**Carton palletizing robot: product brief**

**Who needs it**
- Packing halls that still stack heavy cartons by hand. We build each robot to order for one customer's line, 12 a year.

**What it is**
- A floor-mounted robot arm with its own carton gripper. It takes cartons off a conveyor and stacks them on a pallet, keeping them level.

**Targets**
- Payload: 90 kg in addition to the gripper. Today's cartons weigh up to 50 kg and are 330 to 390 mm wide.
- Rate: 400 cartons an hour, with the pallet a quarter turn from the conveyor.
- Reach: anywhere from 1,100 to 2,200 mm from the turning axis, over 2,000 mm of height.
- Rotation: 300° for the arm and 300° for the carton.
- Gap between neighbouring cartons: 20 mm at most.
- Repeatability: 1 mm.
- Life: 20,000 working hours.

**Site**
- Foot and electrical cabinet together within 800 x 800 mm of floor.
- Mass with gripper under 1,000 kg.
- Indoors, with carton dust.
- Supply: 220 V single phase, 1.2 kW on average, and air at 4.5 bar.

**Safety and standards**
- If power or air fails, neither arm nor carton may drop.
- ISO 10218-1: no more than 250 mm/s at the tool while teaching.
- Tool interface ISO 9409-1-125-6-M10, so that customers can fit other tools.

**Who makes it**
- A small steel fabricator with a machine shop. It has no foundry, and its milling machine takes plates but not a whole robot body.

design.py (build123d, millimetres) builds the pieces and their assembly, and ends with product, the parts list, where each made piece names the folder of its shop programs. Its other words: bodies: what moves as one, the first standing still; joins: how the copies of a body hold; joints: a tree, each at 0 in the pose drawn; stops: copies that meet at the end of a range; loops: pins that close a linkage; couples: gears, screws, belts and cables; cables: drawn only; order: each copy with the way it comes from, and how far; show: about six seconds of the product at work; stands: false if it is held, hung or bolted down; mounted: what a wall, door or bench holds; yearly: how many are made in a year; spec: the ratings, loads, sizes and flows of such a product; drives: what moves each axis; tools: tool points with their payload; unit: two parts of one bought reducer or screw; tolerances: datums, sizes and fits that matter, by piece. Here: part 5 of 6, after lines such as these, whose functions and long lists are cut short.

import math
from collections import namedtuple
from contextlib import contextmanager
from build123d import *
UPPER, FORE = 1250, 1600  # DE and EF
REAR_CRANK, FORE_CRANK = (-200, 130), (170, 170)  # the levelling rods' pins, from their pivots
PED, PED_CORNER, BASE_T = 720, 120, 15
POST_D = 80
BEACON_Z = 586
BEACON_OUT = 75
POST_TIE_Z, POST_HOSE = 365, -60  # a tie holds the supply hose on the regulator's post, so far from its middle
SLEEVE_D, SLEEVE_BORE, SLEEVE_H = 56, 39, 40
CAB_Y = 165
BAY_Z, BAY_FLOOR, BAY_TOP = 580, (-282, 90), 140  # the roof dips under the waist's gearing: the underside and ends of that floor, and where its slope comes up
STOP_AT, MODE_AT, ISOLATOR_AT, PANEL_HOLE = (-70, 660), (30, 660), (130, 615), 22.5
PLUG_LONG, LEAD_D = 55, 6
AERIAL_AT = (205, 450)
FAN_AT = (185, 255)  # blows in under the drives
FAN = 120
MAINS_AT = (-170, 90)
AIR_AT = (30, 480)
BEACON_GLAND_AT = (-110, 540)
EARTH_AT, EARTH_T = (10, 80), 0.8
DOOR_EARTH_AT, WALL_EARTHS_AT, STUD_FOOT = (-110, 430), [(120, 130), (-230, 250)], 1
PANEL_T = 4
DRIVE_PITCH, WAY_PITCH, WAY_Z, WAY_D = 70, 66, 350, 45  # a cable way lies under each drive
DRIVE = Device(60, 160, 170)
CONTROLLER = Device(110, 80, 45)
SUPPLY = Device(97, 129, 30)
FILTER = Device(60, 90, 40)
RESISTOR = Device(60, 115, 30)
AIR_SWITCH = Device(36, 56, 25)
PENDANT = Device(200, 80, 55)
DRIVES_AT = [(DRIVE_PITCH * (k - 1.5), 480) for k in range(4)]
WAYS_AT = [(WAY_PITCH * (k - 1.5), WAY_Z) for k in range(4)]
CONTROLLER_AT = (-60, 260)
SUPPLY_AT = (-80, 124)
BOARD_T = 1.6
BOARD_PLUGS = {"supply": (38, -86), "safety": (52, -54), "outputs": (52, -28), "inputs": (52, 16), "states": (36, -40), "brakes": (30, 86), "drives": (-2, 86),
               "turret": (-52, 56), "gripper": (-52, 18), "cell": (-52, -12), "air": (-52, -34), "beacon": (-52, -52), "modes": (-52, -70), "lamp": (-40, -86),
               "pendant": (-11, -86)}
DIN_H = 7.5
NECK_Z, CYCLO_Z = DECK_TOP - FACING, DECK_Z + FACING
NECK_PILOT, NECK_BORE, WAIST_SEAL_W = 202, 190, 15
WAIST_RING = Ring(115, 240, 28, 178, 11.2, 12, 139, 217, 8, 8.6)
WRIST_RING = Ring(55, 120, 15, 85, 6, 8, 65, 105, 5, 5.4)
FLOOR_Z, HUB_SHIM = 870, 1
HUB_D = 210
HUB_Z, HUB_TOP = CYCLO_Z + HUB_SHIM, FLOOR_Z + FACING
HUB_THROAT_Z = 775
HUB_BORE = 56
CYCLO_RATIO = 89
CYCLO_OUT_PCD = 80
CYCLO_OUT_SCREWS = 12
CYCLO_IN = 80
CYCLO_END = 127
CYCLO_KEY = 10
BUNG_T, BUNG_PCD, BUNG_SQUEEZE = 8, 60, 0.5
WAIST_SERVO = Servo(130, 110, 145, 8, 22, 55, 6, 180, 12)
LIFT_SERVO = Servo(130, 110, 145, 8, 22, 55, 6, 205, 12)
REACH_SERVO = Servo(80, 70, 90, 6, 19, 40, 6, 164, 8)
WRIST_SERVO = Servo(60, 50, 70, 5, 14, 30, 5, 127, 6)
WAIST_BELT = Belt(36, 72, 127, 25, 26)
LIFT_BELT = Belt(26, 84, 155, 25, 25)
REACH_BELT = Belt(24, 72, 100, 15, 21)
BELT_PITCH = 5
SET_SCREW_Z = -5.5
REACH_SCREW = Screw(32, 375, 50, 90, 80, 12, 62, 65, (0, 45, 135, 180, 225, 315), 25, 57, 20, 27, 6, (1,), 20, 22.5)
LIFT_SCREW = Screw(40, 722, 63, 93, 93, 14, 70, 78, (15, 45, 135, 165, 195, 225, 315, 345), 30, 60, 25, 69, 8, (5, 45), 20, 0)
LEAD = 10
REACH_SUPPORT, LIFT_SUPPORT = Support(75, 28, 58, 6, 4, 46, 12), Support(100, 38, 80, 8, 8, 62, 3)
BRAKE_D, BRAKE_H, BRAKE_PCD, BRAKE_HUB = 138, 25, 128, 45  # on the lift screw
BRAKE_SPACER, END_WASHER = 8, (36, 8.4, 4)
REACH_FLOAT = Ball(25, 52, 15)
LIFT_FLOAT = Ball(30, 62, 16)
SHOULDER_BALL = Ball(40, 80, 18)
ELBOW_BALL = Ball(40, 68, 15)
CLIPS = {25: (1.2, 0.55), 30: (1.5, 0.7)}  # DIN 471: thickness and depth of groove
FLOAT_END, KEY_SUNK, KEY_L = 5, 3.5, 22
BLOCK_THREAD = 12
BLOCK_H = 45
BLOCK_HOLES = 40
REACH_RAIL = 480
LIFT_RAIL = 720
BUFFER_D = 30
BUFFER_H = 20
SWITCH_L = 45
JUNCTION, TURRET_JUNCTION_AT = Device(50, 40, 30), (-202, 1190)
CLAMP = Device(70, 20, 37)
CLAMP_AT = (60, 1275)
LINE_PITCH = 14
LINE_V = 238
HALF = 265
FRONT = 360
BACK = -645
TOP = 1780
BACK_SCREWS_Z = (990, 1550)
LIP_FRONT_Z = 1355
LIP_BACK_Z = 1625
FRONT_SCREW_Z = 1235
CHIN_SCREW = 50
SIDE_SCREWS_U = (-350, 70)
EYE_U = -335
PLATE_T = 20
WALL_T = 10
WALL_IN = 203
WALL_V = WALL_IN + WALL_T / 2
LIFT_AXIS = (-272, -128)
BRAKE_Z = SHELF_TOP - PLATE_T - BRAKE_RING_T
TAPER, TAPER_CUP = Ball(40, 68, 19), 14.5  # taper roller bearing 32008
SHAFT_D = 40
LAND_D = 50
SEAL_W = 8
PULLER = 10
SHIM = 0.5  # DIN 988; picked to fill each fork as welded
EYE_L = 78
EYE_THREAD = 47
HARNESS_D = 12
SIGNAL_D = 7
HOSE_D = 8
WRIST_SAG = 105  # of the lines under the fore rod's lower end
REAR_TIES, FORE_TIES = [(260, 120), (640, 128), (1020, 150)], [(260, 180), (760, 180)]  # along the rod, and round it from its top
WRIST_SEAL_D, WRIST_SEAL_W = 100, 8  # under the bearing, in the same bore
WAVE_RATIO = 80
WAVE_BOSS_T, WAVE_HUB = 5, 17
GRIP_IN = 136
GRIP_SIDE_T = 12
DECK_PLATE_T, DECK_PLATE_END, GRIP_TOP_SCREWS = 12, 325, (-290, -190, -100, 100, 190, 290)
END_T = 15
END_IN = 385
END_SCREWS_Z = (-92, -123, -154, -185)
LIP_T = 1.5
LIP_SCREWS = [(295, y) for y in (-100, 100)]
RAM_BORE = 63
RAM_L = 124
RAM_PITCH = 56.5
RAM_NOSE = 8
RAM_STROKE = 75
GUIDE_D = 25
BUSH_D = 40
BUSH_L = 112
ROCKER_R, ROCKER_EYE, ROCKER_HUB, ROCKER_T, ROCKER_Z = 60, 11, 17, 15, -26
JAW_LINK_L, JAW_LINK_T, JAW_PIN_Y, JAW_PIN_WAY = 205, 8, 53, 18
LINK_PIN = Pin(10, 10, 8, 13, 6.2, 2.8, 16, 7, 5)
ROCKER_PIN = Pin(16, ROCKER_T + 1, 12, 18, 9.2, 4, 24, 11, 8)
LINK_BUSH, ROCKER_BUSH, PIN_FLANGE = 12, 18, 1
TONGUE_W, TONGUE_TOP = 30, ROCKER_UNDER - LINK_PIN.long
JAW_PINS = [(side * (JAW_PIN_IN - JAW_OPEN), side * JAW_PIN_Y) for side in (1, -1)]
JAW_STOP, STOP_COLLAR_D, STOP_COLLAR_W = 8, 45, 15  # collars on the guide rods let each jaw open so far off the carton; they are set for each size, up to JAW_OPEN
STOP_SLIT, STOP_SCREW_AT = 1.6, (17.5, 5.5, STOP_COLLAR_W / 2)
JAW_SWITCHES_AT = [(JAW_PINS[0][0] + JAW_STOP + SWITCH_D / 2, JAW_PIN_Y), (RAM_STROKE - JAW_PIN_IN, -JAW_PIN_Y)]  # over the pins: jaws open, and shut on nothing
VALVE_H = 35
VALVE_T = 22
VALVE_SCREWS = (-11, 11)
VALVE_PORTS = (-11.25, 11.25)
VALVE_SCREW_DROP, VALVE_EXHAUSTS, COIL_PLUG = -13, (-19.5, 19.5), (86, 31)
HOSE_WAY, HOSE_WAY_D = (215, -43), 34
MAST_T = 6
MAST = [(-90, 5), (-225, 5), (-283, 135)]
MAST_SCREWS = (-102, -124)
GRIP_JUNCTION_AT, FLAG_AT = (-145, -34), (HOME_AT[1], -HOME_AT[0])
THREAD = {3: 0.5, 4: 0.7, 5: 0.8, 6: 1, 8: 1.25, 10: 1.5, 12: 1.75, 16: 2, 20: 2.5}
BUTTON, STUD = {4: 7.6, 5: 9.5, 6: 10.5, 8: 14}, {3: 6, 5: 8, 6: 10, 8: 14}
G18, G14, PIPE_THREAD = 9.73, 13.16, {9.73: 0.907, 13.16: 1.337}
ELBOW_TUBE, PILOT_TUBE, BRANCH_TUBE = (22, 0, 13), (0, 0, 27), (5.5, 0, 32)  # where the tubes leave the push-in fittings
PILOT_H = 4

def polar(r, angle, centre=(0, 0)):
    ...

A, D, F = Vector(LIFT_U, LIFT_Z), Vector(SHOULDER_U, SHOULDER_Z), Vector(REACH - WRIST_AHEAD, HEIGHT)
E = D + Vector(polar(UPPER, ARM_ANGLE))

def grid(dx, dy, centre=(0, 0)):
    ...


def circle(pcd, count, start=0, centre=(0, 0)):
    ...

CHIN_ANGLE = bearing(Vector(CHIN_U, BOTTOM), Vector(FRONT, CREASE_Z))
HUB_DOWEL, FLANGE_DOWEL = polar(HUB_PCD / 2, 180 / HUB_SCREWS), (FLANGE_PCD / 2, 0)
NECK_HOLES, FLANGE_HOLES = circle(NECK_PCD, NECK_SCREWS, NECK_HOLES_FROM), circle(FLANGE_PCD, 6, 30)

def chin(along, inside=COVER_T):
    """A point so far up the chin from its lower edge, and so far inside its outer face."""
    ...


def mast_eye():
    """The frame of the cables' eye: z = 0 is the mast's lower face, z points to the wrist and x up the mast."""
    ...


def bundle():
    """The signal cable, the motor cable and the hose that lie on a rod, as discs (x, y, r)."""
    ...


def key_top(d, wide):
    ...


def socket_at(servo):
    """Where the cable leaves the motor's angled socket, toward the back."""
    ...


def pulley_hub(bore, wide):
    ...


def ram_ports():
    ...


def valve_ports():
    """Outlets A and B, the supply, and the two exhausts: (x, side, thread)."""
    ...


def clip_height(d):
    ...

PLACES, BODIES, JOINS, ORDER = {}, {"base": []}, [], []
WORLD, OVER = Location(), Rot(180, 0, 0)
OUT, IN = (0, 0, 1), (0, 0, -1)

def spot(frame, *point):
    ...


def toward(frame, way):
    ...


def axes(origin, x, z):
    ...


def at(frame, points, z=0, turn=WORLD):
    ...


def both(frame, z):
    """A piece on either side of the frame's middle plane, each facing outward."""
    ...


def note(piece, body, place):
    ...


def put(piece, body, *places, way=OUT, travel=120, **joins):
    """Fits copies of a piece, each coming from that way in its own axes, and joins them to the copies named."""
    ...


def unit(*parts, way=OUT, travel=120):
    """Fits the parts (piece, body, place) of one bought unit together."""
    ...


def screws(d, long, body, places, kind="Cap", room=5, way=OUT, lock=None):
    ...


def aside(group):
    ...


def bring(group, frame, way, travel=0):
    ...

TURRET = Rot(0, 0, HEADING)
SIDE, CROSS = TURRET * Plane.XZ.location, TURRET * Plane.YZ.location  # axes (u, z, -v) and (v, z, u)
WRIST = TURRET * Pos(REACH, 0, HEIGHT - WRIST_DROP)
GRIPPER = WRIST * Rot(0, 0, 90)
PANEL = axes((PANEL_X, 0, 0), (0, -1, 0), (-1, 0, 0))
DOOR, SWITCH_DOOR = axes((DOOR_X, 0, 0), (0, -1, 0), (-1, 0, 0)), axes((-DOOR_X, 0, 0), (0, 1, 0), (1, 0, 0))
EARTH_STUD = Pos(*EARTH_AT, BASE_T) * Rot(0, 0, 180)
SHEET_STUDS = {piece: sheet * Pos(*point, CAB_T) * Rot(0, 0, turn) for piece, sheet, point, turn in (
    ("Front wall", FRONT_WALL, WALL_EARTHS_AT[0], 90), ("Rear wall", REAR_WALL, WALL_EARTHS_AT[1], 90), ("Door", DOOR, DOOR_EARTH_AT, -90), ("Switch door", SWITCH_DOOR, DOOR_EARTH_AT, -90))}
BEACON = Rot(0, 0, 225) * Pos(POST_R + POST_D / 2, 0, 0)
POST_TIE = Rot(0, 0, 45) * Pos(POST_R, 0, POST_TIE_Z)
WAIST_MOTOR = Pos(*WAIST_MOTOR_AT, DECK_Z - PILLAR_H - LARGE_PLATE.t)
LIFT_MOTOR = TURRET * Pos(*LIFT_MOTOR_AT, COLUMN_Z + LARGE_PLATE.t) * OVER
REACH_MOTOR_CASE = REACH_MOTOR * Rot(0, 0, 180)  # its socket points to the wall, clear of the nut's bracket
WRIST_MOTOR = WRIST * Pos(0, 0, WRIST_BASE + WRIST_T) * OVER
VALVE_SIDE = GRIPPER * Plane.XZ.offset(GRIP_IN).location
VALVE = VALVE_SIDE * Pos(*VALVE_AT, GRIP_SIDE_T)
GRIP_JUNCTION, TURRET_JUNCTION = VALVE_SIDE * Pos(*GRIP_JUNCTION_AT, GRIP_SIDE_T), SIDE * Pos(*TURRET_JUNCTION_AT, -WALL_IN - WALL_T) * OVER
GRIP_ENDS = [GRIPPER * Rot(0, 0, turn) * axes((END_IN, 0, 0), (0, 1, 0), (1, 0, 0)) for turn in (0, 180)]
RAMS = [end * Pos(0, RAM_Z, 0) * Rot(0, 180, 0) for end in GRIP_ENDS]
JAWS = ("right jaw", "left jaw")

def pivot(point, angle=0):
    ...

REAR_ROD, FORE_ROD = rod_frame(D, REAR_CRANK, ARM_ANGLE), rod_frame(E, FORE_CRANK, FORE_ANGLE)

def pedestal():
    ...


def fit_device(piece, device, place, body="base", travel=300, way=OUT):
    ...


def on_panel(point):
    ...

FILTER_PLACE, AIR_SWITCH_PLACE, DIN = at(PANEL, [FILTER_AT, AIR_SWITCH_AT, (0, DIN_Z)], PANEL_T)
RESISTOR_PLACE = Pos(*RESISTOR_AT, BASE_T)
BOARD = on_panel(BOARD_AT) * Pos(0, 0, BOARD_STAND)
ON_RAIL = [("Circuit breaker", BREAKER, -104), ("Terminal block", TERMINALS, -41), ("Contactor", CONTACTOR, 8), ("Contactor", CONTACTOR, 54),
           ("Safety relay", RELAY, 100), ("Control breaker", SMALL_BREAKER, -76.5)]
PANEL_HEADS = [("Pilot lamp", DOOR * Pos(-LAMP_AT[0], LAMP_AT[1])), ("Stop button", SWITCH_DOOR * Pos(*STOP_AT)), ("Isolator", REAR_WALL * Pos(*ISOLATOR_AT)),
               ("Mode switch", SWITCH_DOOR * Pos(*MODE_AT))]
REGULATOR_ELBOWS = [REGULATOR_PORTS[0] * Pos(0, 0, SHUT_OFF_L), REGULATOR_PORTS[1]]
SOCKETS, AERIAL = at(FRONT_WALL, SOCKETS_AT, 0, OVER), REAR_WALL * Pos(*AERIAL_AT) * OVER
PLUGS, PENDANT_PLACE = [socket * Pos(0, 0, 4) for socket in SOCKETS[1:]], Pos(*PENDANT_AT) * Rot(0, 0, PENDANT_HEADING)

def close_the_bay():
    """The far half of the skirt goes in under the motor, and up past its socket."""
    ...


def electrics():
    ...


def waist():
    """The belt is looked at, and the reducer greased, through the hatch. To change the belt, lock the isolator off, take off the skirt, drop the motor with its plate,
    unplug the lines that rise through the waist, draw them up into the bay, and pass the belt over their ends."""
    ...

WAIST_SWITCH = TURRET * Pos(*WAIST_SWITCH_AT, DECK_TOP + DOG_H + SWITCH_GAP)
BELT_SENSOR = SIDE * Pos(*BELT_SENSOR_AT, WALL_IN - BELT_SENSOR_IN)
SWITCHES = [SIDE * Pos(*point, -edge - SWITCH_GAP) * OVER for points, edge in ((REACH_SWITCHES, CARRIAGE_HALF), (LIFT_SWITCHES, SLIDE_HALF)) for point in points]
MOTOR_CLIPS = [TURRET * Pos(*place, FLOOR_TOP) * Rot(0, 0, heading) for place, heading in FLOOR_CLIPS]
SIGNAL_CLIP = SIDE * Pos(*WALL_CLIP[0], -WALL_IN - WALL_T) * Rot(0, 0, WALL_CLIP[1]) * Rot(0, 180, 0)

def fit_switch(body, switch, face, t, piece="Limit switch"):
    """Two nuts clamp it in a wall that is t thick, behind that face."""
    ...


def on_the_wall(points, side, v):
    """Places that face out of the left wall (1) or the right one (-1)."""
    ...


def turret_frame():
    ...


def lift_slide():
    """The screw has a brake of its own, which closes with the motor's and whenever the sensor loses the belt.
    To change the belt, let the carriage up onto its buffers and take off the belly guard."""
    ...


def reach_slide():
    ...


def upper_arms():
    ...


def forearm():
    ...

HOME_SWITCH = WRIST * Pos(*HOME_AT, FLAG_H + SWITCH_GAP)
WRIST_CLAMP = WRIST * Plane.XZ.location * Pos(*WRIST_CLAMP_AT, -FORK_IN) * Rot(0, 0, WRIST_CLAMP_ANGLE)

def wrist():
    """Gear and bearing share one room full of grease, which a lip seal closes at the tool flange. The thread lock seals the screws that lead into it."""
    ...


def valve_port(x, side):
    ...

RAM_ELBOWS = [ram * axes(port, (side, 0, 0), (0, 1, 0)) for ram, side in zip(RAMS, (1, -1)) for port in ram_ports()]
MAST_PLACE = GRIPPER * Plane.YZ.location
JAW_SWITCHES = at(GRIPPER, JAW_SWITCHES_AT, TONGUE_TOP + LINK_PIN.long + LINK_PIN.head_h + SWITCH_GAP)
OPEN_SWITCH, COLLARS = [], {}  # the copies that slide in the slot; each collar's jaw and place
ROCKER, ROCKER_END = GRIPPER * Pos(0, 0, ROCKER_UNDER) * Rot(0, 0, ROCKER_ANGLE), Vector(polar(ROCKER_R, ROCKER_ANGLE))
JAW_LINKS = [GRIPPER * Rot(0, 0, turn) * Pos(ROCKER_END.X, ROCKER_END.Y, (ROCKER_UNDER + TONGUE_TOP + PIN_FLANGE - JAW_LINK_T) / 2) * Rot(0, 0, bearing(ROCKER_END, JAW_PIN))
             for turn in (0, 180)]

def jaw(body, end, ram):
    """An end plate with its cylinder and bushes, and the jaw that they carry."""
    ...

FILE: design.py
def gripper():
    for k, (body, end, ram) in enumerate(zip(JAWS, GRIP_ENDS, RAMS)):
        with aside(body):
            jaw(body, end, ram)
            put("Blocking valve", "gripper", RAM_ELBOWS[2 * k], travel=15)
            put("Pilot elbow", "gripper", RAM_ELBOWS[2 * k + 1], travel=15)
    with aside("gripper"):
        put("Gripper top", "gripper", GRIPPER * Pos(0, 0, -DECK_PLATE_T))
        sides = [("Gripper valve side", VALVE_SIDE), ("Gripper side", VALVE_SIDE * Pos(0, 0, -2 * GRIP_IN) * Rot(0, 180, 0))]
        for piece, side in sides:
            put(piece, "gripper", side)
            screws(6, 25, "gripper", at(side, [(x, -DECK_PLATE_T / 2) for x in GRIP_TOP_SCREWS], GRIP_SIDE_T))
        for body in JAWS:
            bring(body, GRIPPER, IN, 150)
        for _, side in sides:
            screws(6, 25, "gripper", at(side, [(way * (END_IN + END_T / 2), z) for way in (-1, 1) for z in END_SCREWS_Z], GRIP_SIDE_T))
        put("Gripper lip", "gripper", *[GRIPPER * Rot(0, 0, turn) * Plane.XZ.location for turn in (0, 180)], way=(0, 1, 0))
        screws(5, 10, "gripper", at(GRIPPER, [(side * x, y) for side in (-1, 1) for x, y in LIP_SCREWS], LIP_T), "Button")
        unit(("Valve", "gripper", VALVE), *[("Valve coil", "gripper", VALVE * Pos(0, 0, VALVE_T / 2) * Rot(0, turn, 0)) for turn in (0, 180)])
        screws(4, 30, "gripper", at(VALVE, [(x, VALVE_SCREW_DROP) for x in VALVE_SCREWS], VALVE_T))
        for (x, side, _), piece in zip(valve_ports(), ("Branch", "Branch", "Elbow G1/4", "Silencer", "Silencer")):
            put(piece, "gripper", valve_port(x, side), travel=15)
        fit_device("Junction box", JUNCTION, GRIP_JUNCTION, "gripper", 40)
        put("Mast spacer", "gripper", *at(GRIPPER, [(0, y) for y in MAST_SCREWS]))
        put("Cable mast", "gripper", MAST_PLACE, way=(0, 1, 0))
        screws(6, 20, "gripper", at(GRIPPER, [(0, y) for y in MAST_SCREWS], MAST[0][1] + MAST_T), "Button")
        put("Mast grommet", "gripper", MAST_PLACE * mast_eye(), travel=15)
        put("Home flag", "gripper", GRIPPER * Pos(*FLAG_AT), travel=20)
        put("Centring ring", "gripper", GRIPPER, glue=["Gripper top-1"])
        fit_switch("gripper", JAW_SWITCHES[1], GRIPPER * Pos(*JAW_SWITCHES_AT[1]), DECK_PLATE_T)
        OPEN_SWITCH.extend(put("Limit switch", "gripper", JAW_SWITCHES[0], travel=60))
        for face, way in zip(both(GRIPPER * Pos(*JAW_SWITCHES_AT[0], -DECK_PLATE_T / 2), DECK_PLATE_T / 2), (OUT, [(0, 0, 24), (-80, 0, 0), (0, 0, 400)])):
            OPEN_SWITCH.extend(put("Washer M12", "gripper", face, way=way, travel=50) + put("Switch nut", "gripper", face * Pos(0, 0, 2.5), way=way, travel=50))
    put("Dowel 10x20", "gripper", GRIPPER * Pos(*FLANGE_DOWEL, -10), way=IN, travel=20, press=["Tool flange-1"])
    bring("gripper", GRIPPER, IN, 150)
    put("Washer M10", "gripper", *at(GRIPPER, FLANGE_HOLES, -DECK_PLATE_T, OVER), travel=20)
    screws(10, 30, "gripper", at(GRIPPER, FLANGE_HOLES, -DECK_PLATE_T - 2, OVER))


def jaw_links():
    with aside("rocker"):
        put("Rocker bush", "rocker", ROCKER, travel=25, press=put("Rocker", "rocker", ROCKER))
    bring("rocker", GRIPPER, IN, 400)
    put("Rocker pin", "gripper", GRIPPER * Pos(0, 0, ROCKER_Z) * OVER, travel=35)
    for body, link, point, end in zip(JAWS, JAW_LINKS, JAW_PINS, (ROCKER_R, -ROCKER_R)):
        with aside(f"{body} link"):
            put("Link bush", f"{body} link", link, link * Pos(JAW_LINK_L, 0), way=IN, travel=15, press=put("Jaw link", f"{body} link", link))
        bring(f"{body} link", link, [(-45, 0, 0), (0, 0, -400)])
        put("Link pin", "rocker", ROCKER * Pos(end, 0) * OVER, travel=30)
        put("Link pin", body, GRIPPER * Pos(*point, TONGUE_TOP), travel=80)
        if body == JAWS[0]:
            ORDER[-1]["aside"] = {name: [30 * c for c in toward(GRIPPER, (1, 0, 0))] for name in OPEN_SWITCH}


# ---- Ties and covers
def tie(rod_place, along, angle):
    """The frame of a cable tie: z along the rod, and the cables toward +x."""
    return rod_place * Plane.YZ.offset(along).location * Rot(0, 0, angle)


def covers():
    """The robot is lifted by its frame, with the arm drawn in and the side covers off: four legs from a spreader, to two eye bolts M16 in the head plates and to shackles
    in the walls' ears. The centre of mass then lies between them, over 150 from either pair.
    The eye bolts leave with the spreader, and the head bolts fill their threads; a nylon patch keeps these clean."""
    for body, place, ties in (("rear rod", REAR_ROD, REAR_TIES), ("fore rod", FORE_ROD, FORE_TIES)):
        names = [note("Cable tie", body, tie(place, *where)) for where in ties]
        ORDER.append({"put": names, "in_place": "tied"})
        JOINS.extend([name, f"{body.capitalize()} tube-1", "tie"] for name in names)
    ORDER.append({"put": [note("Post tie", "base", POST_TIE)], "in_place": "tied"})
    JOINS.append(["Post tie-1", "Fitting post-1", "tie"])
    for piece, cover, hand in (("Left cover", SIDE * Pos(0, 0, -HALF), 1), ("Right cover", SIDE * Rot(0, 180, 0) * Pos(0, 0, -HALF), -1)):
        put("Cover standoff", "turret", *on_the_wall([(u, FLOOR_Z + PLATE_T / 2) for u in SIDE_SCREWS_U], hand, WALL_IN + WALL_T), travel=15)
        put(piece, "turret", cover, way=IN, travel=200)
        screws(5, 10, "turret", at(cover, [(hand * u, FLOOR_Z + PLATE_T / 2) for u in SIDE_SCREWS_U], 0, OVER), "Button")
    for u, z, way in ((FRONT, LIP_FRONT_Z, WORLD), (BACK, LIP_BACK_Z, OVER)):
        screws(5, 10, "turret", at(CROSS, [(side * WALL_V, z) for side in (-1, 1)], u, way), "Button")
    put("Head bolt, nylon patch", "turret", *at(TURRET, [(EYE_U, side * WALL_V) for side in (-1, 1)], TOP), travel=35)
    put("Front cover", "turret", SIDE, way=(1, 0, 0), travel=160)
    for side in (-1, 1):
        screws(5, 10, "turret", [SIDE * axes((*point, side * WALL_V), (0, 0, 1), (*polar(1, angle), 0)) for point,
                                 angle in (((FRONT, FRONT_SCREW_Z), 0), (chin(CHIN_SCREW, 0), CHIN_ANGLE - 90))], "Button")
    put("Rear cover", "turret", SIDE, way=(-1, 0, 0), travel=200)
    screws(5, 10, "turret", at(CROSS, [(side * WALL_V, z) for side in (-1, 1) for z in BACK_SCREWS_Z], BACK, OVER), "Button")


for stage in (pedestal, waist, close_the_bay, electrics, turret_frame, lift_slide, reach_slide, upper_arms, forearm, wrist, gripper, jaw_links, covers):
    stage()


# ======== Cables and hoses
CABLES = []
UP, DOWN, AHEAD, ASTERN, LEFT, RIGHT = OUT, IN, (1, 0, 0), (-1, 0, 0), (0, 1, 0), (0, -1, 0)
BLACK, WHITE, GREY, EARTH = "black rubber", "white plastic", "grey plastic", "#6fb42c plastic"


def via(body, frame, point, way):
    return [body, spot(frame, *point), toward(frame, way)]


def fixed(point, way):
    return via("base", WORLD, point, way)


def turning(point, way):
    return via("turret", TURRET, point, way)


def backward(*stations):
    return [[body, point, [0.0 - c for c in way]] for body, point, way in stations[::-1]]


def cable(d, finish, *stations):
    CABLES.append({"d": d, "finish": finish, "through": list(stations)})


def front(place, device, x=0, y=0, body="base"):
    return via(body, place, (x, y, device.deep), OUT)


def railed(k, x=0, y=0):
    _, device, along = ON_RAIL[k]
    return front(DIN * Pos(along, 0, DIN_H), device, x, y)


def header(plug):
    return via("base", BOARD, (*BOARD_PLUGS[plug], BOARD_T + 9), OUT)


def jumper(d, finish, start, end):
    """A wire that arches from one terminal to another that faces the same way."""
    a, b, out = Vector(start[1]), Vector(end[1]), Vector(start[2])
    rise = (b - a).dot(out)
    across = b - a - out * rise
    crown = a + across / 2 + out * (max(rise, 0) + min(across.length / 2, 45))
    cable(d, finish, start, fixed(crown, across), *backward(end))


def through_panel(k, x, z, way):
    return via("base", PANEL, (WAYS_AT[k][0] + x, WAY_Z + z, PANEL_T / 2), way)


def under_drive(k, x, deep):
    return via("base", on_panel(DRIVES_AT[k]), (-x, -DRIVE.h / 2, deep), (0, -1, 0))


def up_the_waist(k):
    """Each line has its own place round the hollow of the reducer, and in the bung. It is free to twist from there down to the panel, 550 mm."""
    x, y = polar(15, 60 * k)
    return fixed((x, y, 500), UP), fixed((x, y, BAY_Z - 5), UP), fixed((x, y, CYCLO_Z - CYCLO_END), UP), fixed((x, y, HUB_THROAT_Z), UP), \
        via("turret", WORLD, (*polar(BUNG_PCD / 2, 60 * k), HUB_TOP + PILOT_H + BUNG_T / 2), UP)


def along_the_arm(k):
    """From the waist out through the left wall, in a loop to the rear rod, in another over the elbow plate, and down the fore rod. A third loop hangs from its last tie
    to the wrist's clamp, which stands at the rod's pin: the distance between them hardly changes, and each line is over 40 longer than that distance ever gets."""
    x, y, _ = bundle()[k]
    u, spread = LINE_PITCH * (k - 1), 13 * (k - 1)
    return [turning((u, 130, 1040), LEFT), *[turning((CLAMP_AT[0] + u, LINE_V, CLAMP_AT[1] + z), UP) for z in (-90, 30)],
            turning((240 + spread, 228, 1470), UP), turning((95, 205, 1590 + spread), (-1, -0.2, 0.1)),
            via("reach carriage", pivot(D), (REAR_CRANK[0] + 135, REAR_CRANK[1] + 115 + spread, -150), (-0.6, 0.45, 0.65)),
            *[via("rear rod", tie(REAR_ROD, *where), (x, y, 0), OUT) for where in REAR_TIES],
            via("rear rod", REAR_ROD, (UPPER - 70, -72, spread - 38), (1, -0.3, -0.3)), via("elbow plate", pivot(E), (-10, 235 + spread, -190), AHEAD),
            via("fore rod", FORE_ROD, (110, -58, -38 + spread), (1, 0, 0.4)), *[via("fore rod", tie(FORE_ROD, *where), (x, y, 0), OUT) for where in FORE_TIES],
            via("fore rod", FORE_ROD, (FORE - 540, -38, -14 - spread), (1, -0.15, 0)), via("fore rod", FORE_ROD, (FORE - 215, -WRIST_SAG - spread, 20), (1, 0, 0.4)),
            via("fore rod", FORE_ROD, (FORE - 70, -52 - spread, 94), (1, 0.7, 0.25)),
            *[via("wrist bracket", WRIST_CLAMP, (-u, side * CLAMP.h / 2, LINE_V - WALL_IN - WALL_T), (0, -1, 0)) for side in (1, -1)]]


def down_the_mast(x, rise=0):
    """A hanging loop from the wrist's clamp, long enough to lie round the bracket at either end of the wrist's range."""
    return [via("wrist bracket", WRIST, (62, -18, 236 - 2 * x), (0.7, -1, -0.4)), via("gripper", WRIST, (115 + x, -150 - x, 165), (1, 0, -0.6)),
            via("gripper", WRIST, (205, -62 + x, 142 + rise), (0.7, 1, 0.05)), via("gripper", MAST_PLACE * mast_eye(), (rise, x * 0.6, MAST_T / 2), IN)]


def clipped(clip, d, way=AHEAD):
    return via("turret", clip, (0, 0, clip_height(d)), way)


def leaving_motor(body, frame, servo):
    return via(body, frame, socket_at(servo), IN)

def terminal(k, way):
    """A side entry of the block behind a panel head."""
    return via("base", PANEL_HEADS[k][1], (13 * way[0], 13 * way[1], 30), way)


def sheet_earth(piece):
    return via("base", SHEET_STUDS[piece], (22, 0, STUD_FOOT + EARTH_T + 3.2), ASTERN)


def mains_wiring():
    x, z = MAINS_AT
    cable(HARNESS_D, BLACK, fixed((x + 500, 620, HARNESS_D / 2), (-1, -0.3, 0)), fixed((x + 100, 480, HARNESS_D / 2), (-1, -0.8, 0)),
          fixed((x, CAB_Y + 40, z), RIGHT), fixed((x, CAB_Y - 15, z), RIGHT),
          fixed((x, 105, 160), UP), fixed((-60, 145, 385), (1, 0.1, 0.6)), fixed((80, 148, 445), (1, 0, 0.7)), fixed((ISOLATOR_AT[0], 148, 535), UP), *backward(terminal(2, RIGHT)))
    cable(7, BLACK, terminal(2, AHEAD), fixed((180, 146, 575), DOWN), fixed((160, 148, 470), (-0.5, 0, -1)), fixed((80, 146, 395), (-1, 0, -0.6)),
          fixed((-25, 112, 310), (-0.1, -0.2, -1)), *backward(railed(0, 0, 12)))
    jumper(6, BLACK, railed(0, 0, -12), front(FILTER_PLACE, FILTER, -15, 25))
    jumper(6, BLACK, front(FILTER_PLACE, FILTER, 10, 25), railed(1, -15, -6))
    jumper(5, BLACK, railed(1, 15, 6), railed(2, -5, 10))
    jumper(5, BLACK, railed(2, 5, -10), railed(3, 0, -10))
    cable(6, BLACK, railed(3, 0, 12), fixed((-40, -50, 315), UP), fixed((10, -44, WAY_Z - 8), AHEAD), through_panel(2, 11, -8, IN),
          fixed((230, -44, WAY_Z - 8), AHEAD), fixed((310, -40, 390), UP), *backward(front(on_panel(DRIVES_AT[2]), DRIVE, 0, -50)))
    for k in range(3):
        jumper(5, BLACK, front(on_panel(DRIVES_AT[k]), DRIVE, -10, -25), front(on_panel(DRIVES_AT[k + 1]), DRIVE, 10, -25))
        jumper(4, GREY, front(on_panel(DRIVES_AT[k]), DRIVE, -10, 15), front(on_panel(DRIVES_AT[k + 1]), DRIVE, 10, 15))
    jumper(4, BLACK, railed(1, 0, 8), railed(5, 0, 14))
    cable(5, BLACK, railed(5, 0, 2), fixed((-35, 78, 305), UP), fixed((40, 86, WAY_Z - 10), AHEAD), through_panel(0, 11, -10, IN), fixed((190, 86, 280), DOWN),
          *backward(front(on_panel(SUPPLY_AT), SUPPLY, 0, 40)))
    cable(4, BLACK, front(on_panel(SUPPLY_AT), SUPPLY, 20, 40), fixed((295, 75, 300), UP), *backward(front(on_panel(DRIVES_AT[0]), DRIVE, -12, -45)))
    cable(4, BLACK, railed(5, 0, -12), fixed((-15, 115, 232), (0.2, 1, -0.2)), fixed((60, 146, 225), AHEAD), fixed((FAN_AT[0] - FAN / 2, 146, 225), AHEAD))
    cable(5, BLACK, under_drive(3, 12, 45), through_panel(3, 12, 8, OUT), fixed((20, -125, 345), (-1, 0, -0.4)), fixed((-45, -125, 325), (-1, 0, -0.6)),
          fixed((-140, -125, 220), (-0.6, 0.2, -1)), *backward(front(RESISTOR_PLACE, RESISTOR, 10, -45)))
    cable(4, EARTH, railed(1, 15, -8), fixed((-60, 65, 150), DOWN), via("base", EARTH_STUD, (22, 0, EARTH_T + 3.2), ASTERN))
    cable(4, EARTH, railed(1, 0, -8), fixed((-200, -40, 250), (-1, -0.6, 0)), fixed((-300, -140, 330), UP), sheet_earth("Switch door"))
    cable(4, EARTH, railed(1, 8, -8), fixed((-70, -60, 205), (-0.3, -1, 0)), sheet_earth("Front wall"))
    cable(4, EARTH, railed(1, -8, -8), fixed((-150, 80, 300), (-1, 0.6, 0.3)), sheet_earth("Rear wall"))
    cable(4, EARTH, railed(1, -20, 8), fixed((-25, 110, 325), (0.4, 1, 0.1)), fixed((100, 148, 330), AHEAD), fixed((290, 146, 330), (1, -0.1, 0.2)), sheet_earth("Door"))


def control_wiring():
    controller = on_panel(CONTROLLER_AT)
    jumper(5, GREY, front(on_panel(SUPPLY_AT), SUPPLY, -20, 20), header("supply"))
    jumper(5, GREY, header("outputs"), front(controller, CONTROLLER, -30, -20))
    jumper(6, GREY, header("inputs"), front(controller, CONTROLLER, -30, 10))
    jumper(4, GREY, header("states"), front(controller, CONTROLLER, -10, -25))
    cable(4, GREY, front(controller, CONTROLLER, 25, 10), fixed((305, 105, 380), UP), *backward(front(on_panel(DRIVES_AT[0]), DRIVE, 10, -55)))
    cable(3, BLACK, front(controller, CONTROLLER, 40, -15), fixed((215, 120, 340), (0, 0.3, 1)), fixed((AERIAL_AT[0], 141, 390), UP), fixed((AERIAL_AT[0], 141, 435), UP), via("base", AERIAL, (0, 0, -10), OUT))
    cable(4, GREY, header("lamp"), fixed((320, -90, 250), UP), fixed((325, 20, 490), UP), via("base", PANEL_HEADS[0][1], (0, -13, 22), (0, 1, 0)))
    cable(6, BLACK, header("beacon"), fixed((175, -148, 330), UP), fixed((100, -145, 530), ASTERN),
          *[via("base", SWITCH_DOOR, (*BEACON_GLAND_AT, z), IN) for z in (15, -35)],
          fixed((-400, -160, 545), RIGHT), via("base", BEACON, (BEACON_OUT - 8, -22, BEACON_Z - 26), (0.3, 1, 0.25)), via("base", BEACON, (BEACON_OUT, 0, BEACON_Z), UP))
    cable(SIGNAL_D, GREY, header("brakes"), fixed((200, -25, 320), (1, 0, 0.6)), *backward(under_drive(2, -18, 140)))
    cable(4, GREY, header("drives"), fixed((195, -85, 320), (1, 0, 0.6)), *backward(under_drive(3, -18, 140)))
    cable(4, GREY, header("air"), fixed((160, -142, 240), UP), fixed((100, -146, 400), (-1, 0, 0.5)), fixed((30, -60, 440), LEFT),
          via("base", AIR_SWITCH_PLACE, (AIR_SWITCH.w / 2, 0, 10), (-1, 0, 0)))
    cable(5, GREY, header("cell"), fixed((185, -118, 140), DOWN), via("base", SOCKETS[2], (0, 0, -15), OUT))


def safety_wiring():
    cable(4, GREY, header("safety"), fixed((175, -30, 250), UP), fixed((150, 16, WAY_Z - 11), ASTERN), through_panel(1, 13, -11, OUT), fixed((-20, 10, WAY_Z - 11), (-1, -0.5, 0)),
          fixed((-62, -90, 305), DOWN), *backward(railed(4, 0, 15)))
    jumper(3, GREY, railed(4, 0, 0), railed(3, 8, 0))
    jumper(3, GREY, railed(3, -10, 0), railed(2, -10, 0))
    cable(4, GREY, railed(4, 5, 22), fixed((-45, -108, 325), UP), fixed((10, -90, WAY_Z - 11), AHEAD), through_panel(3, -11, -11, IN), fixed((230, -105, WAY_Z - 11), AHEAD),
          fixed((315, -105, 410), UP), *backward(front(on_panel(DRIVES_AT[3]), DRIVE, 0, -55)))
    for k in range(3):
        jumper(3, GREY, front(on_panel(DRIVES_AT[k]), DRIVE, -10, 50), front(on_panel(DRIVES_AT[k + 1]), DRIVE, 10, 50))
    cable(5, GREY, terminal(1, RIGHT), fixed((-305, -75, 470), DOWN), fixed((-220, -115, 280), (1, 0, -0.3)), *backward(railed(4, 0, -8)))
    cable(5, GREY, terminal(3, RIGHT), fixed((-305, -55, 470), (0, -0.2, -1)), fixed((-220, -100, 292), (1, 0, -0.3)), *backward(railed(4, -12, -8)))
    cable(4, GREY, railed(4, 14, -8), fixed((-50, -138, 225), (0.3, -0.6, -1)), fixed((100, -150, 190), AHEAD), fixed((150, -138, 165), (0.3, 0.6, -1)), *backward(header("modes")))
    for k, socket in enumerate(SOCKETS[:2]):
        cable(5, GREY, via("base", socket, (0, 0, -15), IN), fixed((135 + 22 * k, -122 + 4 * k, 100 + 8 * k), (-0.5, 0, 1)), fixed((100, -147, 150 + 14 * k), (-1, 0, 0.3)),
              fixed((-55, -125 + 8 * k, 205), (-0.4, 0.4, 1)), *backward(railed(4, 10 * k - 5, -20)))
    cable(3, GREY, via("base", SOCKETS[1], (4, 0, -15), IN), fixed((165, -100, 95), (-0.2, 0.5, 1)), *backward(header("pendant")))
    ends = [via("base", plug, (0, 0, PLUG_LONG), OUT) for plug in PLUGS]
    floor, plate = LEAD_D / 2, BASE_T + LEAD_D / 2
    cable(LEAD_D, BLACK, ends[0], fixed((185, -262, 42), (0.5, 0, -1)), fixed((235, -232, plate), (1, 1, 0)), fixed((300, -178, plate), AHEAD),
          fixed((365, -205, plate), (1, -0.7, 0)), fixed((480, -270, floor), (1, -0.3, 0)), fixed((2150, -565, floor), (1, -0.15, 0)),
          via("base", PENDANT_PLACE, (-PENDANT.w / 2 - 22, 0, 14), AHEAD))
    cable(LEAD_D, BLACK, ends[1], fixed((217, -245, 48), (0.6, 0, -1)), fixed((248, -205, plate + LEAD_D), (1, 1.2, -0.2)), fixed((300, -171, plate), AHEAD),
          fixed((368, -196, plate), (1, -0.6, 0)), fixed((500, -250, floor), (1, -0.25, 0)), fixed((1330, -355, floor), (1, 0.1, 0)), fixed((1390, 0, floor), (-0.2, 1, 0)))


def motor_wiring():
    def to_the_middle(k):
        return under_drive(k, -3, 60), through_panel(k, -3, 5, OUT)

    cable(HARNESS_D, BLACK, *to_the_middle(1), fixed((-30, 20, WAY_Z + 5), ASTERN), *backward(leaving_motor("base", WAIST_MOTOR, WAIST_SERVO)))
    cable(HARNESS_D, BLACK, *to_the_middle(2), *up_the_waist(4), turning((70, -40, 940), (1, -0.4, -0.1)), clipped(MOTOR_CLIPS[0], HARNESS_D),
          turning((150, 125, 990), UP), turning((118, 172, 1130), UP), *backward(leaving_motor("turret", REACH_MOTOR_CASE, REACH_SERVO)))
    cable(HARNESS_D, BLACK, *to_the_middle(3), *up_the_waist(3), turning((-60, 20, 935), (-1, 0.7, 0)), clipped(MOTOR_CLIPS[1], HARNESS_D),
          turning((-250, 100, 918), ASTERN), turning((-450, 110, 918), ASTERN), turning((-508, 110, 975), UP), turning((-508, 110, 1130), UP),
          turning((-508, 58, 1185), RIGHT), *backward(leaving_motor("turret", LIFT_MOTOR * Rot(0, 0, -90), LIFT_SERVO)))
    cable(HARNESS_D, BLACK, *to_the_middle(0), *up_the_waist(0), *along_the_arm(1), *backward(leaving_motor("wrist bracket", WRIST_MOTOR, WRIST_SERVO)))


def sensor_wiring():
    def box_side(place, body, side, y):
        return via(body, place, (side * JUNCTION.w / 2, y, 13), (-side, 0, 0))

    for plug, k, x, place, onward in (("turret", 1, 12, 2, [turning((-80, 130, 1040), LEFT), turning((-80, 228, 1120), UP), clipped(SIGNAL_CLIP, SIGNAL_D, ASTERN),
                                                            box_side(TURRET_JUNCTION, "turret", 1, 10)]),
                                     ("gripper", 2, -12, 1, [*along_the_arm(0), *down_the_mast(-7), via("gripper", VALVE_SIDE, (-110, 50, 100), (-0.6, -1, -0.3)),
                                                             *backward(front(GRIP_JUNCTION, JUNCTION, 0, 0, "gripper"))])):
        cable(SIGNAL_D, BLACK, header(plug), fixed((200 + 12 * k, -WAYS_AT[k][0] - x - 25, 300), (0, 0.6, 1)), through_panel(k, x, -9, OUT), *up_the_waist(place), *onward)
    for switch, crown, way, side, y in zip(SWITCHES, [(-150, 252, 1310), (100, 252, 1335), (-300, 256, 1090), (-300, 256, 1500)],
                                           [(0.6, 0, -1), (-1, 0, -0.25), (0.3, 0, 1), (0.1, 0, -1)], (1, 1, -1, -1), (-12, -3, 10, -10)):
        rear = Vector(spot(TURRET.inverse() * switch, 0, 0, SWITCH_L))
        lead = (Vector(crown) - rear - Vector(0, crown[1] - rear.Y, 0)).normalized()
        cable(4, GREY, turning(rear, LEFT), turning(rear + lead * 15 + Vector(0, 14, 0), lead), turning(crown, way), box_side(TURRET_JUNCTION, "turret", side, y))
    across = [turning((-110, 0, 955), LEFT), turning((-135, 175, 1000), (0, 1, 0.3)), turning((-165, 232, 1090), UP)]
    cable(4, GREY, via("turret", BELT_SENSOR, (0, 0, SWITCH_L), OUT), turning((-330, -252, 935), AHEAD), turning((-140, -215, 975), (0.3, 1, 0)), *across,
          *backward(via("turret", TURRET_JUNCTION, (12, 10, JUNCTION.deep), OUT)))
    cable(4, GREY, turning((*polar(BRAKE_D / 2, 0, LIFT_AXIS), BRAKE_Z - BRAKE_H / 2), AHEAD), turning((-130, -30, 950), (0.2, 1, 0)),
          turning((-145, 175, 992), (0, 1, 0.3)), turning((-180, 232, 1090), UP), *backward(via("turret", TURRET_JUNCTION, (0, 10, JUNCTION.deep), OUT)))
    cable(4, GREY, via("turret", WAIST_SWITCH, (0, 0, SWITCH_L), OUT), turning((20, 170, 965), (-1, 0.2, 0.2)), turning((-120, 205, 1010), (-0.5, 1, 0.5)),
          turning((-150, 238, 1090), UP), *backward(via("turret", TURRET_JUNCTION, (12, -8, JUNCTION.deep), OUT)))
    for switch, (x, y), port in zip(JAW_SWITCHES, JAW_SWITCHES_AT, (-12, 12)):
        over = [via("gripper", GRIPPER, (70, 115, 12), (-1, 0.1, 0)), via("gripper", GRIPPER, (-70, 105, 12), (-1, -0.4, 0)),
                via("gripper", GRIPPER, (-150, 0, 12), (-0.1, -1, 0))] if x > 0 else []
        cable(4, GREY, via("gripper", switch, (0, 0, SWITCH_L), OUT), *over, via("gripper", GRIPPER, (GRIP_JUNCTION_AT[0] + port, -185, 20), (0, -1, -0.3)),
              *backward(front(GRIP_JUNCTION, JUNCTION, port, 10, "gripper")))
    cable(4, BLACK, via("wrist bracket", HOME_SWITCH, (0, 0, SWITCH_L), OUT), via("wrist bracket", WRIST, (-60, 8, 200), (0.3, -0.1, 1)), via("wrist bracket", WRIST, (0, 0, 236), (1, -0.3, 0)),
          *down_the_mast(12)[:2], *down_the_mast(0, 6)[2:],
          via("gripper", VALVE_SIDE, (-170, 50, 70), (-0.8, -1, -0.5)), box_side(GRIP_JUNCTION, "gripper", -1, 0))
    plugs = [via("gripper", VALVE, (side * COIL_PLUG[0], COIL_PLUG[1], VALVE_T / 2), (-side, 0, 0)) for side in (-1, 1)]
    cable(4, BLACK, *backward(box_side(GRIP_JUNCTION, "gripper", 1, 10)), plugs[0])
    cable(4, BLACK, front(GRIP_JUNCTION, JUNCTION, 12, -8, "gripper"), via("gripper", VALVE, (0, 10, 75), AHEAD), via("gripper", VALVE, (125, 22, 45), (0, 0.2, -1)),
          plugs[1])


def air_lines():
    def tube_end(body, elbow):
        return via(body, elbow, ELBOW_TUBE, AHEAD)

    x, z = AIR_AT
    cable(HOSE_D, "#c8872e plastic", fixed((180, 450, HOSE_D / 2), AHEAD), fixed((390, 410, HOSE_D / 2), (1, -0.1, 0)), fixed((500, 400, 140), UP),
          fixed((415, 320, 275), (-1, -0.9, 0.7)), via("base", POST_TIE, ((POST_D + HOSE_D) / 2 + 0.5, POST_HOSE, 0), UP), fixed((400, 310, 480), UP),
          *backward(tube_end("base", REGULATOR_ELBOWS[0])))
    cable(HOSE_D, WHITE, tube_end("base", REGULATOR_ELBOWS[1]), fixed((230, 390, 430), (-1, 0.1, 0)), fixed((x, CAB_Y + 60, z), RIGHT),
          fixed((x, CAB_Y - 20, z), RIGHT), fixed((x - 5, 100, z - 12), (0, -1, 0)), *backward(front(AIR_SWITCH_PLACE, AIR_SWITCH, 0, -12)))
    cable(HOSE_D, WHITE, front(AIR_SWITCH_PLACE, AIR_SWITCH, 0, 12), fixed((25, 30, 520), (-0.4, -1, 0.6)), *up_the_waist(5)[1:],
          *along_the_arm(2), *down_the_mast(7), via("gripper", VALVE, (-70, 60, 110), (0.3, -1, 0)), via("gripper", VALVE, (-30, -35, 100), (1, -0.2, -0.4)),
          *backward(tube_end("gripper", valve_port(0, -1))))
    for pair in (RAM_ELBOWS[:2], RAM_ELBOWS[2:]):
        ends = [via("gripper", elbow, PILOT_TUBE, OUT) for elbow in pair]
        first, second = (Vector(end[1]) for end in ends)
        cable(4, WHITE, ends[0], ["gripper", list((first + second) / 2 + Vector(0, 0, 35)), list((second - first).normalized())], *backward(ends[1]))
    for port, x in enumerate(VALVE_PORTS):
        for k, side in enumerate((1, -1)):
            elbow, spread = RAM_ELBOWS[2 * k + port], (8 * (2 * port - 1), 8 * side)
            way_x, way_z = HOSE_WAY[0] + spread[0], HOSE_WAY[1] + spread[1]
            start = via("gripper", valve_port(x, 1), (side * BRANCH_TUBE[0], 0, BRANCH_TUBE[2]), OUT)
            end = Vector(spot(GRIPPER.inverse() * elbow, *ELBOW_TUBE))
            run = [via("gripper", GRIPPER, (along, -112 + 12 * port, -55), ASTERN) for along in (140, end.X + 45)] + [via("gripper", GRIPPER, (end.X, -68, -82), (0, 1, -0.5))] if k else []
            cable(6, WHITE, start, via("gripper", VALVE, (x + 45, 95 + 8 * side, 35 + 8 * port), (1, 0, 0.7)),
                  via("gripper", VALVE_SIDE, (way_x - 10, 5, 85), (0.4, -1, 0)), via("gripper", VALVE_SIDE, (way_x, way_z, GRIP_SIDE_T + 15), IN),
                  via("gripper", VALVE_SIDE, (way_x, way_z, -10), IN), *run, *backward(tube_end("gripper", elbow)))


for loom in (mains_wiring, control_wiring, safety_wiring, motor_wiring, sensor_wiring, air_lines):
    loom()


# ======== The product
YELLOW, STEEL = "#fdb900 paint", "structural steel S355"
MADE = {
    ("mild steel S235", YELLOW): ["Base plate", "Post", "Fitting post", "Top frame", "Deck", "Floor plate", "Side wall", "Rail bed", "Column", "Bulkhead", "Bridge",
                                  "Screw shelf", "Motor shelf", "Head plate"],
    ("mild steel S235", "zinc steel"): ["Stop post"],
    ("steel DC01", YELLOW): ["Left cover", "Right cover", "Front cover", "Rear cover", "Belly guard", "Belt hood"],
    (STEEL, YELLOW): ["Beacon bracket", "Buffer lug", "Neck", "Reach carriage", "Right pivot block", "Left pivot block", "Lift carriage", "Nut shelf", "Nut gusset",
                      "Tail foot", "Tail lug", "Arm tube", "Fork collar", "Top cheek", "Front foot cheek", "Rear foot cheek",
                      "Link plate", "Forearm web", "Forearm flange", "Rib web", "Rib cap", "Pivot boss", "Elbow hub", "Elbow plate", "Rear rod tube",
                      "Fore rod tube", "Rod plug", "Left wrist cheek", "Right wrist cheek",
                      "Wrist floor", "Wrist front", "Wrist neck", "Rear arm tube", "Rear foot collar", "Nut bracket", "Nut cheek"],
    (STEEL, "blackened steel"): ["Large motor plate", "Small motor plate", "Drive plate", "Brake ring", "Tip plate", "Cable mast", "Rocker", "Jaw link"],
    ("steel C45", YELLOW): ["Waist hub", "Tool flange"],
    ("alloy steel 42CrMo4", YELLOW): ["Rod spacer", "Wrist rod spacer"],
    ("steel C45", "zinc steel"): ["Stop lug", "Shaft cap"],
    ("steel C45", "bright steel"): ["Seal ring", "Gap ring", "Bearing spacer", "Centring ring"],
    ("alloy steel 42CrMo4", "bright steel"): ["Pivot shaft", "Elbow shaft", "Shoulder shaft"],
    ("hardened shaft steel", "ground steel"): ["Guide rod"],
    ("stainless steel 304", "stainless steel"): ["Front wall", "Rear wall", "Door", "Switch door", "Gripper lip", "Jaw", "Cabinet roof", "Door sill", "Motor skirt", "Belt hatch"],
    ("galvanised steel DX51D", "zinc steel"): ["Electrical panel"],
    ("aluminium 6061-T6", "aluminium"): ["Gripper side", "Gripper valve side", "Gripper top", "Gripper end"],
    ("aluminium 7075-T6", "aluminium"): ["Jaw carrier"],
    ("rubber NR", "dark grey rubber"): ["Jaw pad"],
    ("rubber NBR", "black rubber"): ["Waist bung"],
    ("FR4", "green plastic"): ["IO board"],
}


def thread(d, start, end, male=False, pitch=None):
    return {"male": male, "d": d, "pitch": pitch or PIPE_THREAD.get(d) or THREAD[d], "from": list(start), "to": list(end)}


def tapped(d, points, top, bottom):
    return [thread(d, (*p, top), (*p, bottom)) for p in points]


def bought(name, material, finish, grams, threads=(), **more):
    return {"bought": name, "material": material, "finish": finish, "grams": grams, **({"threads": list(threads)} if threads else {}), **more}


def servo_pieces(axis, rating, case, shaft):
    name = f"AC servo motor 200 V {rating}, with 17-bit absolute encoder"
    return {f"{axis} motor": bought(name, "aluminium", "black paint", case), f"{axis} motor shaft": bought(name, "steel", "bright steel", shaft)}


def belt_pieces(axis, belt, servo, bore, wide, grams):
    def pulley(teeth, d, key_w, mass):
        set_screw = thread(5, (key_top(d, key_w), 0, SET_SCREW_Z), (pulley_hub(d, key_w), 0, SET_SCREW_Z))
        return bought(f"timing pulley HTD 5M, {teeth} teeth, {belt.wide} mm belt, bore {d}, keyway", "aluminium 6061", "aluminium", mass, [set_screw])

    return {f"{axis} motor pulley": pulley(belt.small, servo.shaft, servo.key, grams[0]), f"{axis} pulley": pulley(belt.large, bore, wide, grams[1]),
            f"{axis} belt": bought(f"timing belt HTD 5M, {belt.wide} wide, endless, {belt.teeth * BELT_PITCH} long, {belt.teeth} teeth", "rubber", "black rubber",
                                   grams[2], flexible=True)}


def slide_pieces(axis, screw, support, rail, ratings, grams):
    name, guide = f"ball screw and nut {screw.d} x {LEAD}, thread {screw.long} long, {ratings[0]} kN", f"profile rail and carriage 30, standard, {rail} long, 38.7 kN"
    fixed_end = f"axial angular contact ball bearing ZKLF {screw.journal}{support.od}, {screw.journal} x {support.od} x {support.wide}, sealed, {ratings[1]} kN"
    lock, end = ((0, 0, -screw.journal_l), (0, 0, 2 - support.wide)), -screw.journal_l - screw.drive_l
    return {f"{axis} screw": bought(name, "bearing steel", "bright steel", grams[0], [thread(screw.journal, *lock, True, 1.5), *tapped(8, [(0, 0)] * (screw is LIFT_SCREW), end, end + 20)]),
            f"{axis} nut": bought(name, "bearing steel", "grey steel", grams[1]),
            f"{axis} key": bought(f"parallel key {screw.key} wide, {KEY_L} long, square ends", "steel C45", "bright steel", 8),
            f"{axis} support housing": bought(fixed_end, "bearing steel", "ground steel", grams[2]),
            f"{axis} support rings": bought(fixed_end, "bearing steel", "ground steel", grams[3]),
            f"{axis} lock nut": bought(f"precision lock nut M{screw.journal} x 1.5, {screw.lock} long" + ", slotted, with axial locking screws" * (screw is LIFT_SCREW), "steel", "blackened steel", grams[4],
                                       [thread(screw.journal, (0, 0, 0), (0, 0, screw.lock), pitch=1.5)]),
            f"{axis} rail": bought(guide, "bearing steel", "ground steel", round(4.47 * rail)),
            f"{axis} rail block": bought(guide, "bearing steel", "ground steel", 880, tapped(8, grid(BLOCK_HOLES, BLOCK_HOLES), BLOCK_H, BLOCK_H - BLOCK_THREAD))}


def bearing_pieces(piece, name, outer, inner, threads=()):
    return {f"{piece} outer ring": bought(name, "bearing steel", "ground steel", outer),
            f"{piece} inner ring": bought(name, "bearing steel", "ground steel", inner, threads)}


def ball_pieces(number, size, grams):
    return bearing_pieces(f"Bearing {number}", f"deep groove ball bearing {number}-2RS, {size.bore} x {size.od} x {size.wide}", round(0.6 * grams), round(0.4 * grams))


def roller_pieces(piece, size, rating, outer, inner):
    return bearing_pieces(piece, f"bolted crossed roller bearing {size.bore} x {size.od} x {size.wide}, static {rating} kN", outer, inner,
                          tapped(size.screw, circle(size.inner_pcd, size.count), size.wide, 0))


def panel_pieces(piece, name, finish, grams):
    return {piece: bought(name, "pa6", finish, grams, [thread(22, (0, 0, 0), (0, 0, -16), True, 1.5)]),
            f"{piece} terminals": bought(name, "pa6", "grey plastic", 30, [thread(22, (0, 0, 0), (0, 0, 17), pitch=1.5)])}


def gland_pieces(piece, name):
    return {piece: bought(name, "pa6", "light grey plastic", 13, [thread(20, (0, 0, 0), (0, 0, -9), True, 1.5)]),
            f"{piece} nut": bought(name, "pa6", "light grey plastic", 2, [thread(20, (0, 0, 0), (0, 0, 6), pitch=1.5)])}


def air_fitting(name, d, finish, grams):
    return bought(name, "brass", finish, grams, [thread(d, (0, 0, 0), (0, 0, -6), True)])


def standoff(name, material, finish, grams, d, high):
    return bought(name, material, finish, grams, [thread(d, (0, 0, 0), (0, 0, -STUD[d]), True), thread(d, (0, 0, high), (0, 0, high - 2 * d))])


REDUCER = f"hollow cycloidal reducer, {CYCLO_RATIO} to 1, 980 N m rated, 2450 N m peak"
WAVE_SET = f"strain wave reducer size 25, cup type with {WRIST_SERVO.shaft} mm input bore, {WAVE_RATIO} to 1, 63 N m"
TAPER_SET, ROD_END = "taper roller bearing 32008, 40 x 68 x 19", "spherical rod end bearing, bore 20, male M20 x 1.5, 42.5 kN"
AIR_CYLINDER, AIR_VALVE = f"compact air cylinder {RAM_BORE} x {RAM_STROKE}, inside thread M10", "pneumatic solenoid valve 5/2, G1/4, 24 V DC 3 W, two coils"
SCREW_BRAKE, HINGE = f"spring-applied holding brake, slim, {BRAKE_D} x {BRAKE_H}, 30 N m, 24 V 24 W", "weld-on stainless hinge with loose pin, 60 long"
BEACON_LAMP = "warning beacon, red LED, 24 V 3 W"
# Cap screws are of class 12.9; those that are zinc coated have a flake coat, which does not embrittle them.
STANDARDS = {"Cap screw": "ISO4762", "Button screw": "ISO7380", "Countersunk screw": "ISO10642", "Set screw": "ISO4026", "Dowel": "ISO2338", "Washer": "ISO7089",
             "Clinch nut": "CLINCH"}
BOUGHT = {
    **{piece: {"bought": f"{STANDARDS[kind]} {size}", "finish": "zinc steel"} for piece in PLACES for kind, _,
       size in [piece.partition(",")[0].rpartition(" ")] if kind in STANDARDS},
    "Cap screw M20x45": {"bought": "ISO4762 M20x45", "finish": "blackened steel"},
    **{piece: {"bought": name, "finish": YELLOW} for piece, name in (("Cap screw M20x55, thread lock", "ISO4762 M20x55"),
                                                                     ("Cap screw M20x90, thread lock", "ISO4762 M20x90"), ("Lock nut M20", "ISO4035 M20x1.5"))},
    **servo_pieces("Waist", "1 kW, 4.77 N m rated, 14.3 N m peak, 2000 rpm, brake 8.5 N m", 5600, 2500),
    **servo_pieces("Lift", "1.5 kW, 7.16 N m rated, 21.5 N m peak, 2000 rpm, brake 13.7 N m", 6500, 3000),
    **servo_pieces("Reach", "1 kW, 3.18 N m rated, 9.55 N m peak, 3000 rpm, brake 3.8 N m", 2500, 1100),
    **servo_pieces("Wrist", "400 W, 1.27 N m rated, 3.8 N m peak, 3000 rpm, brake 1.27 N m", 1300, 500),
    **belt_pieces("Waist", WAIST_BELT, WAIST_SERVO, CYCLO_IN, CYCLO_KEY, (190, 430, 54)),
    **belt_pieces("Lift", LIFT_BELT, LIFT_SERVO, LIFT_SCREW.drive, LIFT_SCREW.key, (110, 960, 66)),
    **belt_pieces("Reach", REACH_BELT, REACH_SERVO, REACH_SCREW.drive, REACH_SCREW.key, (55, 440, 25)),
    **slide_pieces("Lift", LIFT_SCREW, LIFT_SUPPORT, LIFT_RAIL, (52.9, 59), (7300, 1500, 1380, 250, 130)),
    **slide_pieces("Reach", REACH_SCREW, REACH_SUPPORT, REACH_RAIL, (47.1, 27.5), (2550, 935, 560, 160, 85)),
    **ball_pieces("6205", REACH_FLOAT, 130), **ball_pieces("6206", LIFT_FLOAT, 200), **ball_pieces("6208", SHOULDER_BALL, 370), **ball_pieces("6008", ELBOW_BALL, 190),
    **roller_pieces("Waist bearing", WAIST_RING, 135, 3971, 2829), **roller_pieces("Wrist bearing", WRIST_RING, 29.5, 620, 380),
    **{f"Circlip {size.bore}": bought(f"shaft circlip DIN 471 {size.bore} x {CLIPS[size.bore][0]}", "spring steel", "blackened steel", 2, flexible=True)
       for size in (REACH_FLOAT, LIFT_FLOAT)},
    "Reducer case": bought(REDUCER, "ductile iron", "grey steel", 12500),
    "Reducer output": bought(REDUCER, "alloy steel", "bright steel", 4500, tapped(10, circle(CYCLO_OUT_PCD, CYCLO_OUT_SCREWS), 0, -20)),
    "Reducer input": bought(REDUCER, "alloy steel", "bright steel", 1900),
    "Circular spline": bought(WAVE_SET, "cast iron", "grey steel", 210),
    "Flexspline": bought(WAVE_SET, "alloy steel", "bright steel", 84),
    "Wave generator": bought(WAVE_SET, "bearing steel", "bright steel", 126,
                             [thread(5, (key_top(WRIST_SERVO.shaft, WRIST_SERVO.key), 0, WAVE_HUB - 3.5),
                                     (pulley_hub(WRIST_SERVO.shaft, WRIST_SERVO.key), 0, WAVE_HUB - 3.5))]),
    "Taper bearing cup": bought(TAPER_SET, "bearing steel", "ground steel", 89),
    "Taper bearing cone": bought(TAPER_SET, "bearing steel", "ground steel", 181),
    "Pivot seal": bought(f"rotary shaft seal {LAND_D} x {TAPER.od} x {SEAL_W}, type A, nbr", "rubber", "black rubber", 28),
    "Waist seal": bought(f"rotary shaft seal {HUB_D} x {WAIST_RING.od} x {WAIST_SEAL_W}, type A, nbr", "rubber", "black rubber", 290),
    "Wrist seal": bought(f"rotary shaft seal {WRIST_SEAL_D} x {WRIST_RING.od} x {WRIST_SEAL_W}, type A, nbr", "rubber", "black rubber", 60),
    "Rod end": bought(ROD_END, "zinc steel", YELLOW, 246, [thread(20, (EYE_L - EYE_THREAD, 0, 0), (EYE_L, 0, 0), True, 1.5)]),
    "Rod end ball": bought(ROD_END, "bearing steel", "chrome", 94),
    "Buffer": bought(f"polyurethane rubber buffer {BUFFER_D} x {BUFFER_H}, 90 Shore A, stud M8 x 10", "rubber", "black rubber", 30,
                     [thread(8, (0, 0, 0), (0, 0, -10), True)]),
    "Stop sleeve": bought(f"polyurethane buffer sleeve {SLEEVE_D} x {SLEEVE_BORE} x {SLEEVE_H}", "rubber", "black rubber", 60),
    "Screw brake": bought(SCREW_BRAKE, "steel", "blackened steel", 1700),
    "Screw brake hub": bought(SCREW_BRAKE, "steel", "bright steel", 400),
    "Brake spacer": bought(f"spacer bush {LIFT_SCREW.drive} x {LIFT_SCREW.drive + 15} x {BRAKE_SPACER}", "steel", "bright steel", 48),
    "End washer": bought("shaft end washer {} x {} x {}".format(*END_WASHER), "steel", "zinc steel", 30),
    "Jack bolt": {"bought": "ISO4017 M6x30", "finish": "zinc steel"},
    "Jack nut": {"bought": "ISO4032 M6", "finish": "zinc steel"},
    "Nut M4": {"bought": "ISO4032 M4", "finish": "zinc steel"},
    "Hub shim": bought(f"laminated shim ring {HUB_BORE} x {WAIST_RING.bore - 5} x {HUB_SHIM}, layers of 0.025, {CYCLO_OUT_SCREWS} holes", "stainless steel", "stainless steel", 45),
    "Shim": bought(f"shim ring DIN 988 {SHAFT_D} x {LAND_D} x {SHIM}", "spring steel", "bright steel", 2.8),
    "Grease nipple": bought("grease nipple DIN 71412 A M6", "zinc steel", "zinc steel", 3, [thread(6, (0, 0, 0), (0, 0, -5.5), True)]),
    "Flush nipple": bought(f"flush grease nipple, slotted, M{PULLER}", "zinc steel", "zinc steel", 4, [thread(PULLER, (0, 0, 0), (0, 0, -8), True)]),
    **{piece: bought(f"shoulder screw ISO 7379 {size.d} x {size.long}, M{size.screw}, with thread lock", "alloy steel", "blackened steel", grams,
                     [thread(size.screw, (0, 0, -size.neck_l), (0, 0, -size.screw_l), True)])
       for piece, size, grams in (("Link pin", LINK_PIN, 20), ("Rocker pin", ROCKER_PIN, 75))},
    "Link bush": bought(f"wrapped composite bush, flanged, {LINK_PIN.d} x {LINK_BUSH} x {JAW_LINK_T + PIN_FLANGE}, PTFE lined", "steel", "bronze", 3),
    "Rocker bush": bought(f"wrapped composite bush {ROCKER_PIN.d} x {ROCKER_BUSH} x {ROCKER_T}, PTFE lined", "steel", "bronze", 6),
    **{piece: bought(HINGE, "stainless steel 304", "stainless steel", grams) for piece, grams in (("Hinge wall leaf", 24), ("Hinge door leaf", 22), ("Hinge pin", 10))},
    "Head bolt, nylon patch": {"bought": "ISO4017 M16x30", "finish": "zinc steel"},
    "Cable tie": bought("nylon tie strap 7.6 wide, 540 N, drawn tight round rod and cables", "pa66", "white plastic", 4),
    "Post tie": bought("nylon cable tie strap 7.6 wide, 540 N, drawn tight round post and hose", "pa66", "black plastic", 7, flexible=True),
    "Guide bush": bought(f"plain linear bearing {GUIDE_D} x {BUSH_D} x {BUSH_L}, long, flanged, PTFE liner in an aluminium housing", "aluminium", "aluminium", 260),
    "Stop collar": bought(f"clamping shaft collar {GUIDE_D} x {STOP_COLLAR_D} x {STOP_COLLAR_W}, slit, for an M6 screw", "steel", "blackened steel", 120,
                          [thread(6, (STOP_SCREW_AT[0], -STOP_SLIT / 2, STOP_SCREW_AT[2]), (STOP_SCREW_AT[0], -14, STOP_SCREW_AT[2]))]),
    "Cylinder": bought(AIR_CYLINDER, "aluminium", "aluminium", 1080,
                       tapped(8, grid(RAM_PITCH, RAM_PITCH), 0, 16) + [thread(G18, (x, y, z), (x, y - 7.5, z)) for x, y, z in ram_ports()]),
    "Cylinder rod": bought(AIR_CYLINDER, "stainless steel", "stainless steel", 280, tapped(10, [(0, 0)], RAM_L + RAM_NOSE, RAM_L + RAM_NOSE - 16)),
    "Valve": bought(AIR_VALVE, "aluminium", "aluminium", 103,
                    [thread(d, (x, side * VALVE_H / 2, VALVE_T / 2), (x, side * (VALVE_H / 2 - 10), VALVE_T / 2)) for x, side, d in valve_ports()]),
    "Valve coil": bought(AIR_VALVE, "pa6 over copper", "black plastic", 95),
    "Elbow G1/4": air_fitting("one-touch elbow fitting G1/4 for 8 mm tube, 10 bar", G14, "nickel", 22),
    "Blocking valve": air_fitting("one-touch elbow fitting G1/8 with flow control, pilot-operated check and bleed button, for 6 mm tube and 4 mm pilot, 10 bar", G18, "nickel", 16),
    "Pilot elbow": air_fitting("one-touch elbow fitting G1/8 with flow control, for 6 mm tube with a 4 mm branch, 10 bar", G18, "nickel", 14),
    "Branch": air_fitting("push-in Y branch G1/4, two 6 mm tubes, 10 bar", G14, "blue plastic", 24),
    "Silencer": air_fitting("sintered silencer G1/8", G18, "brass", 8),
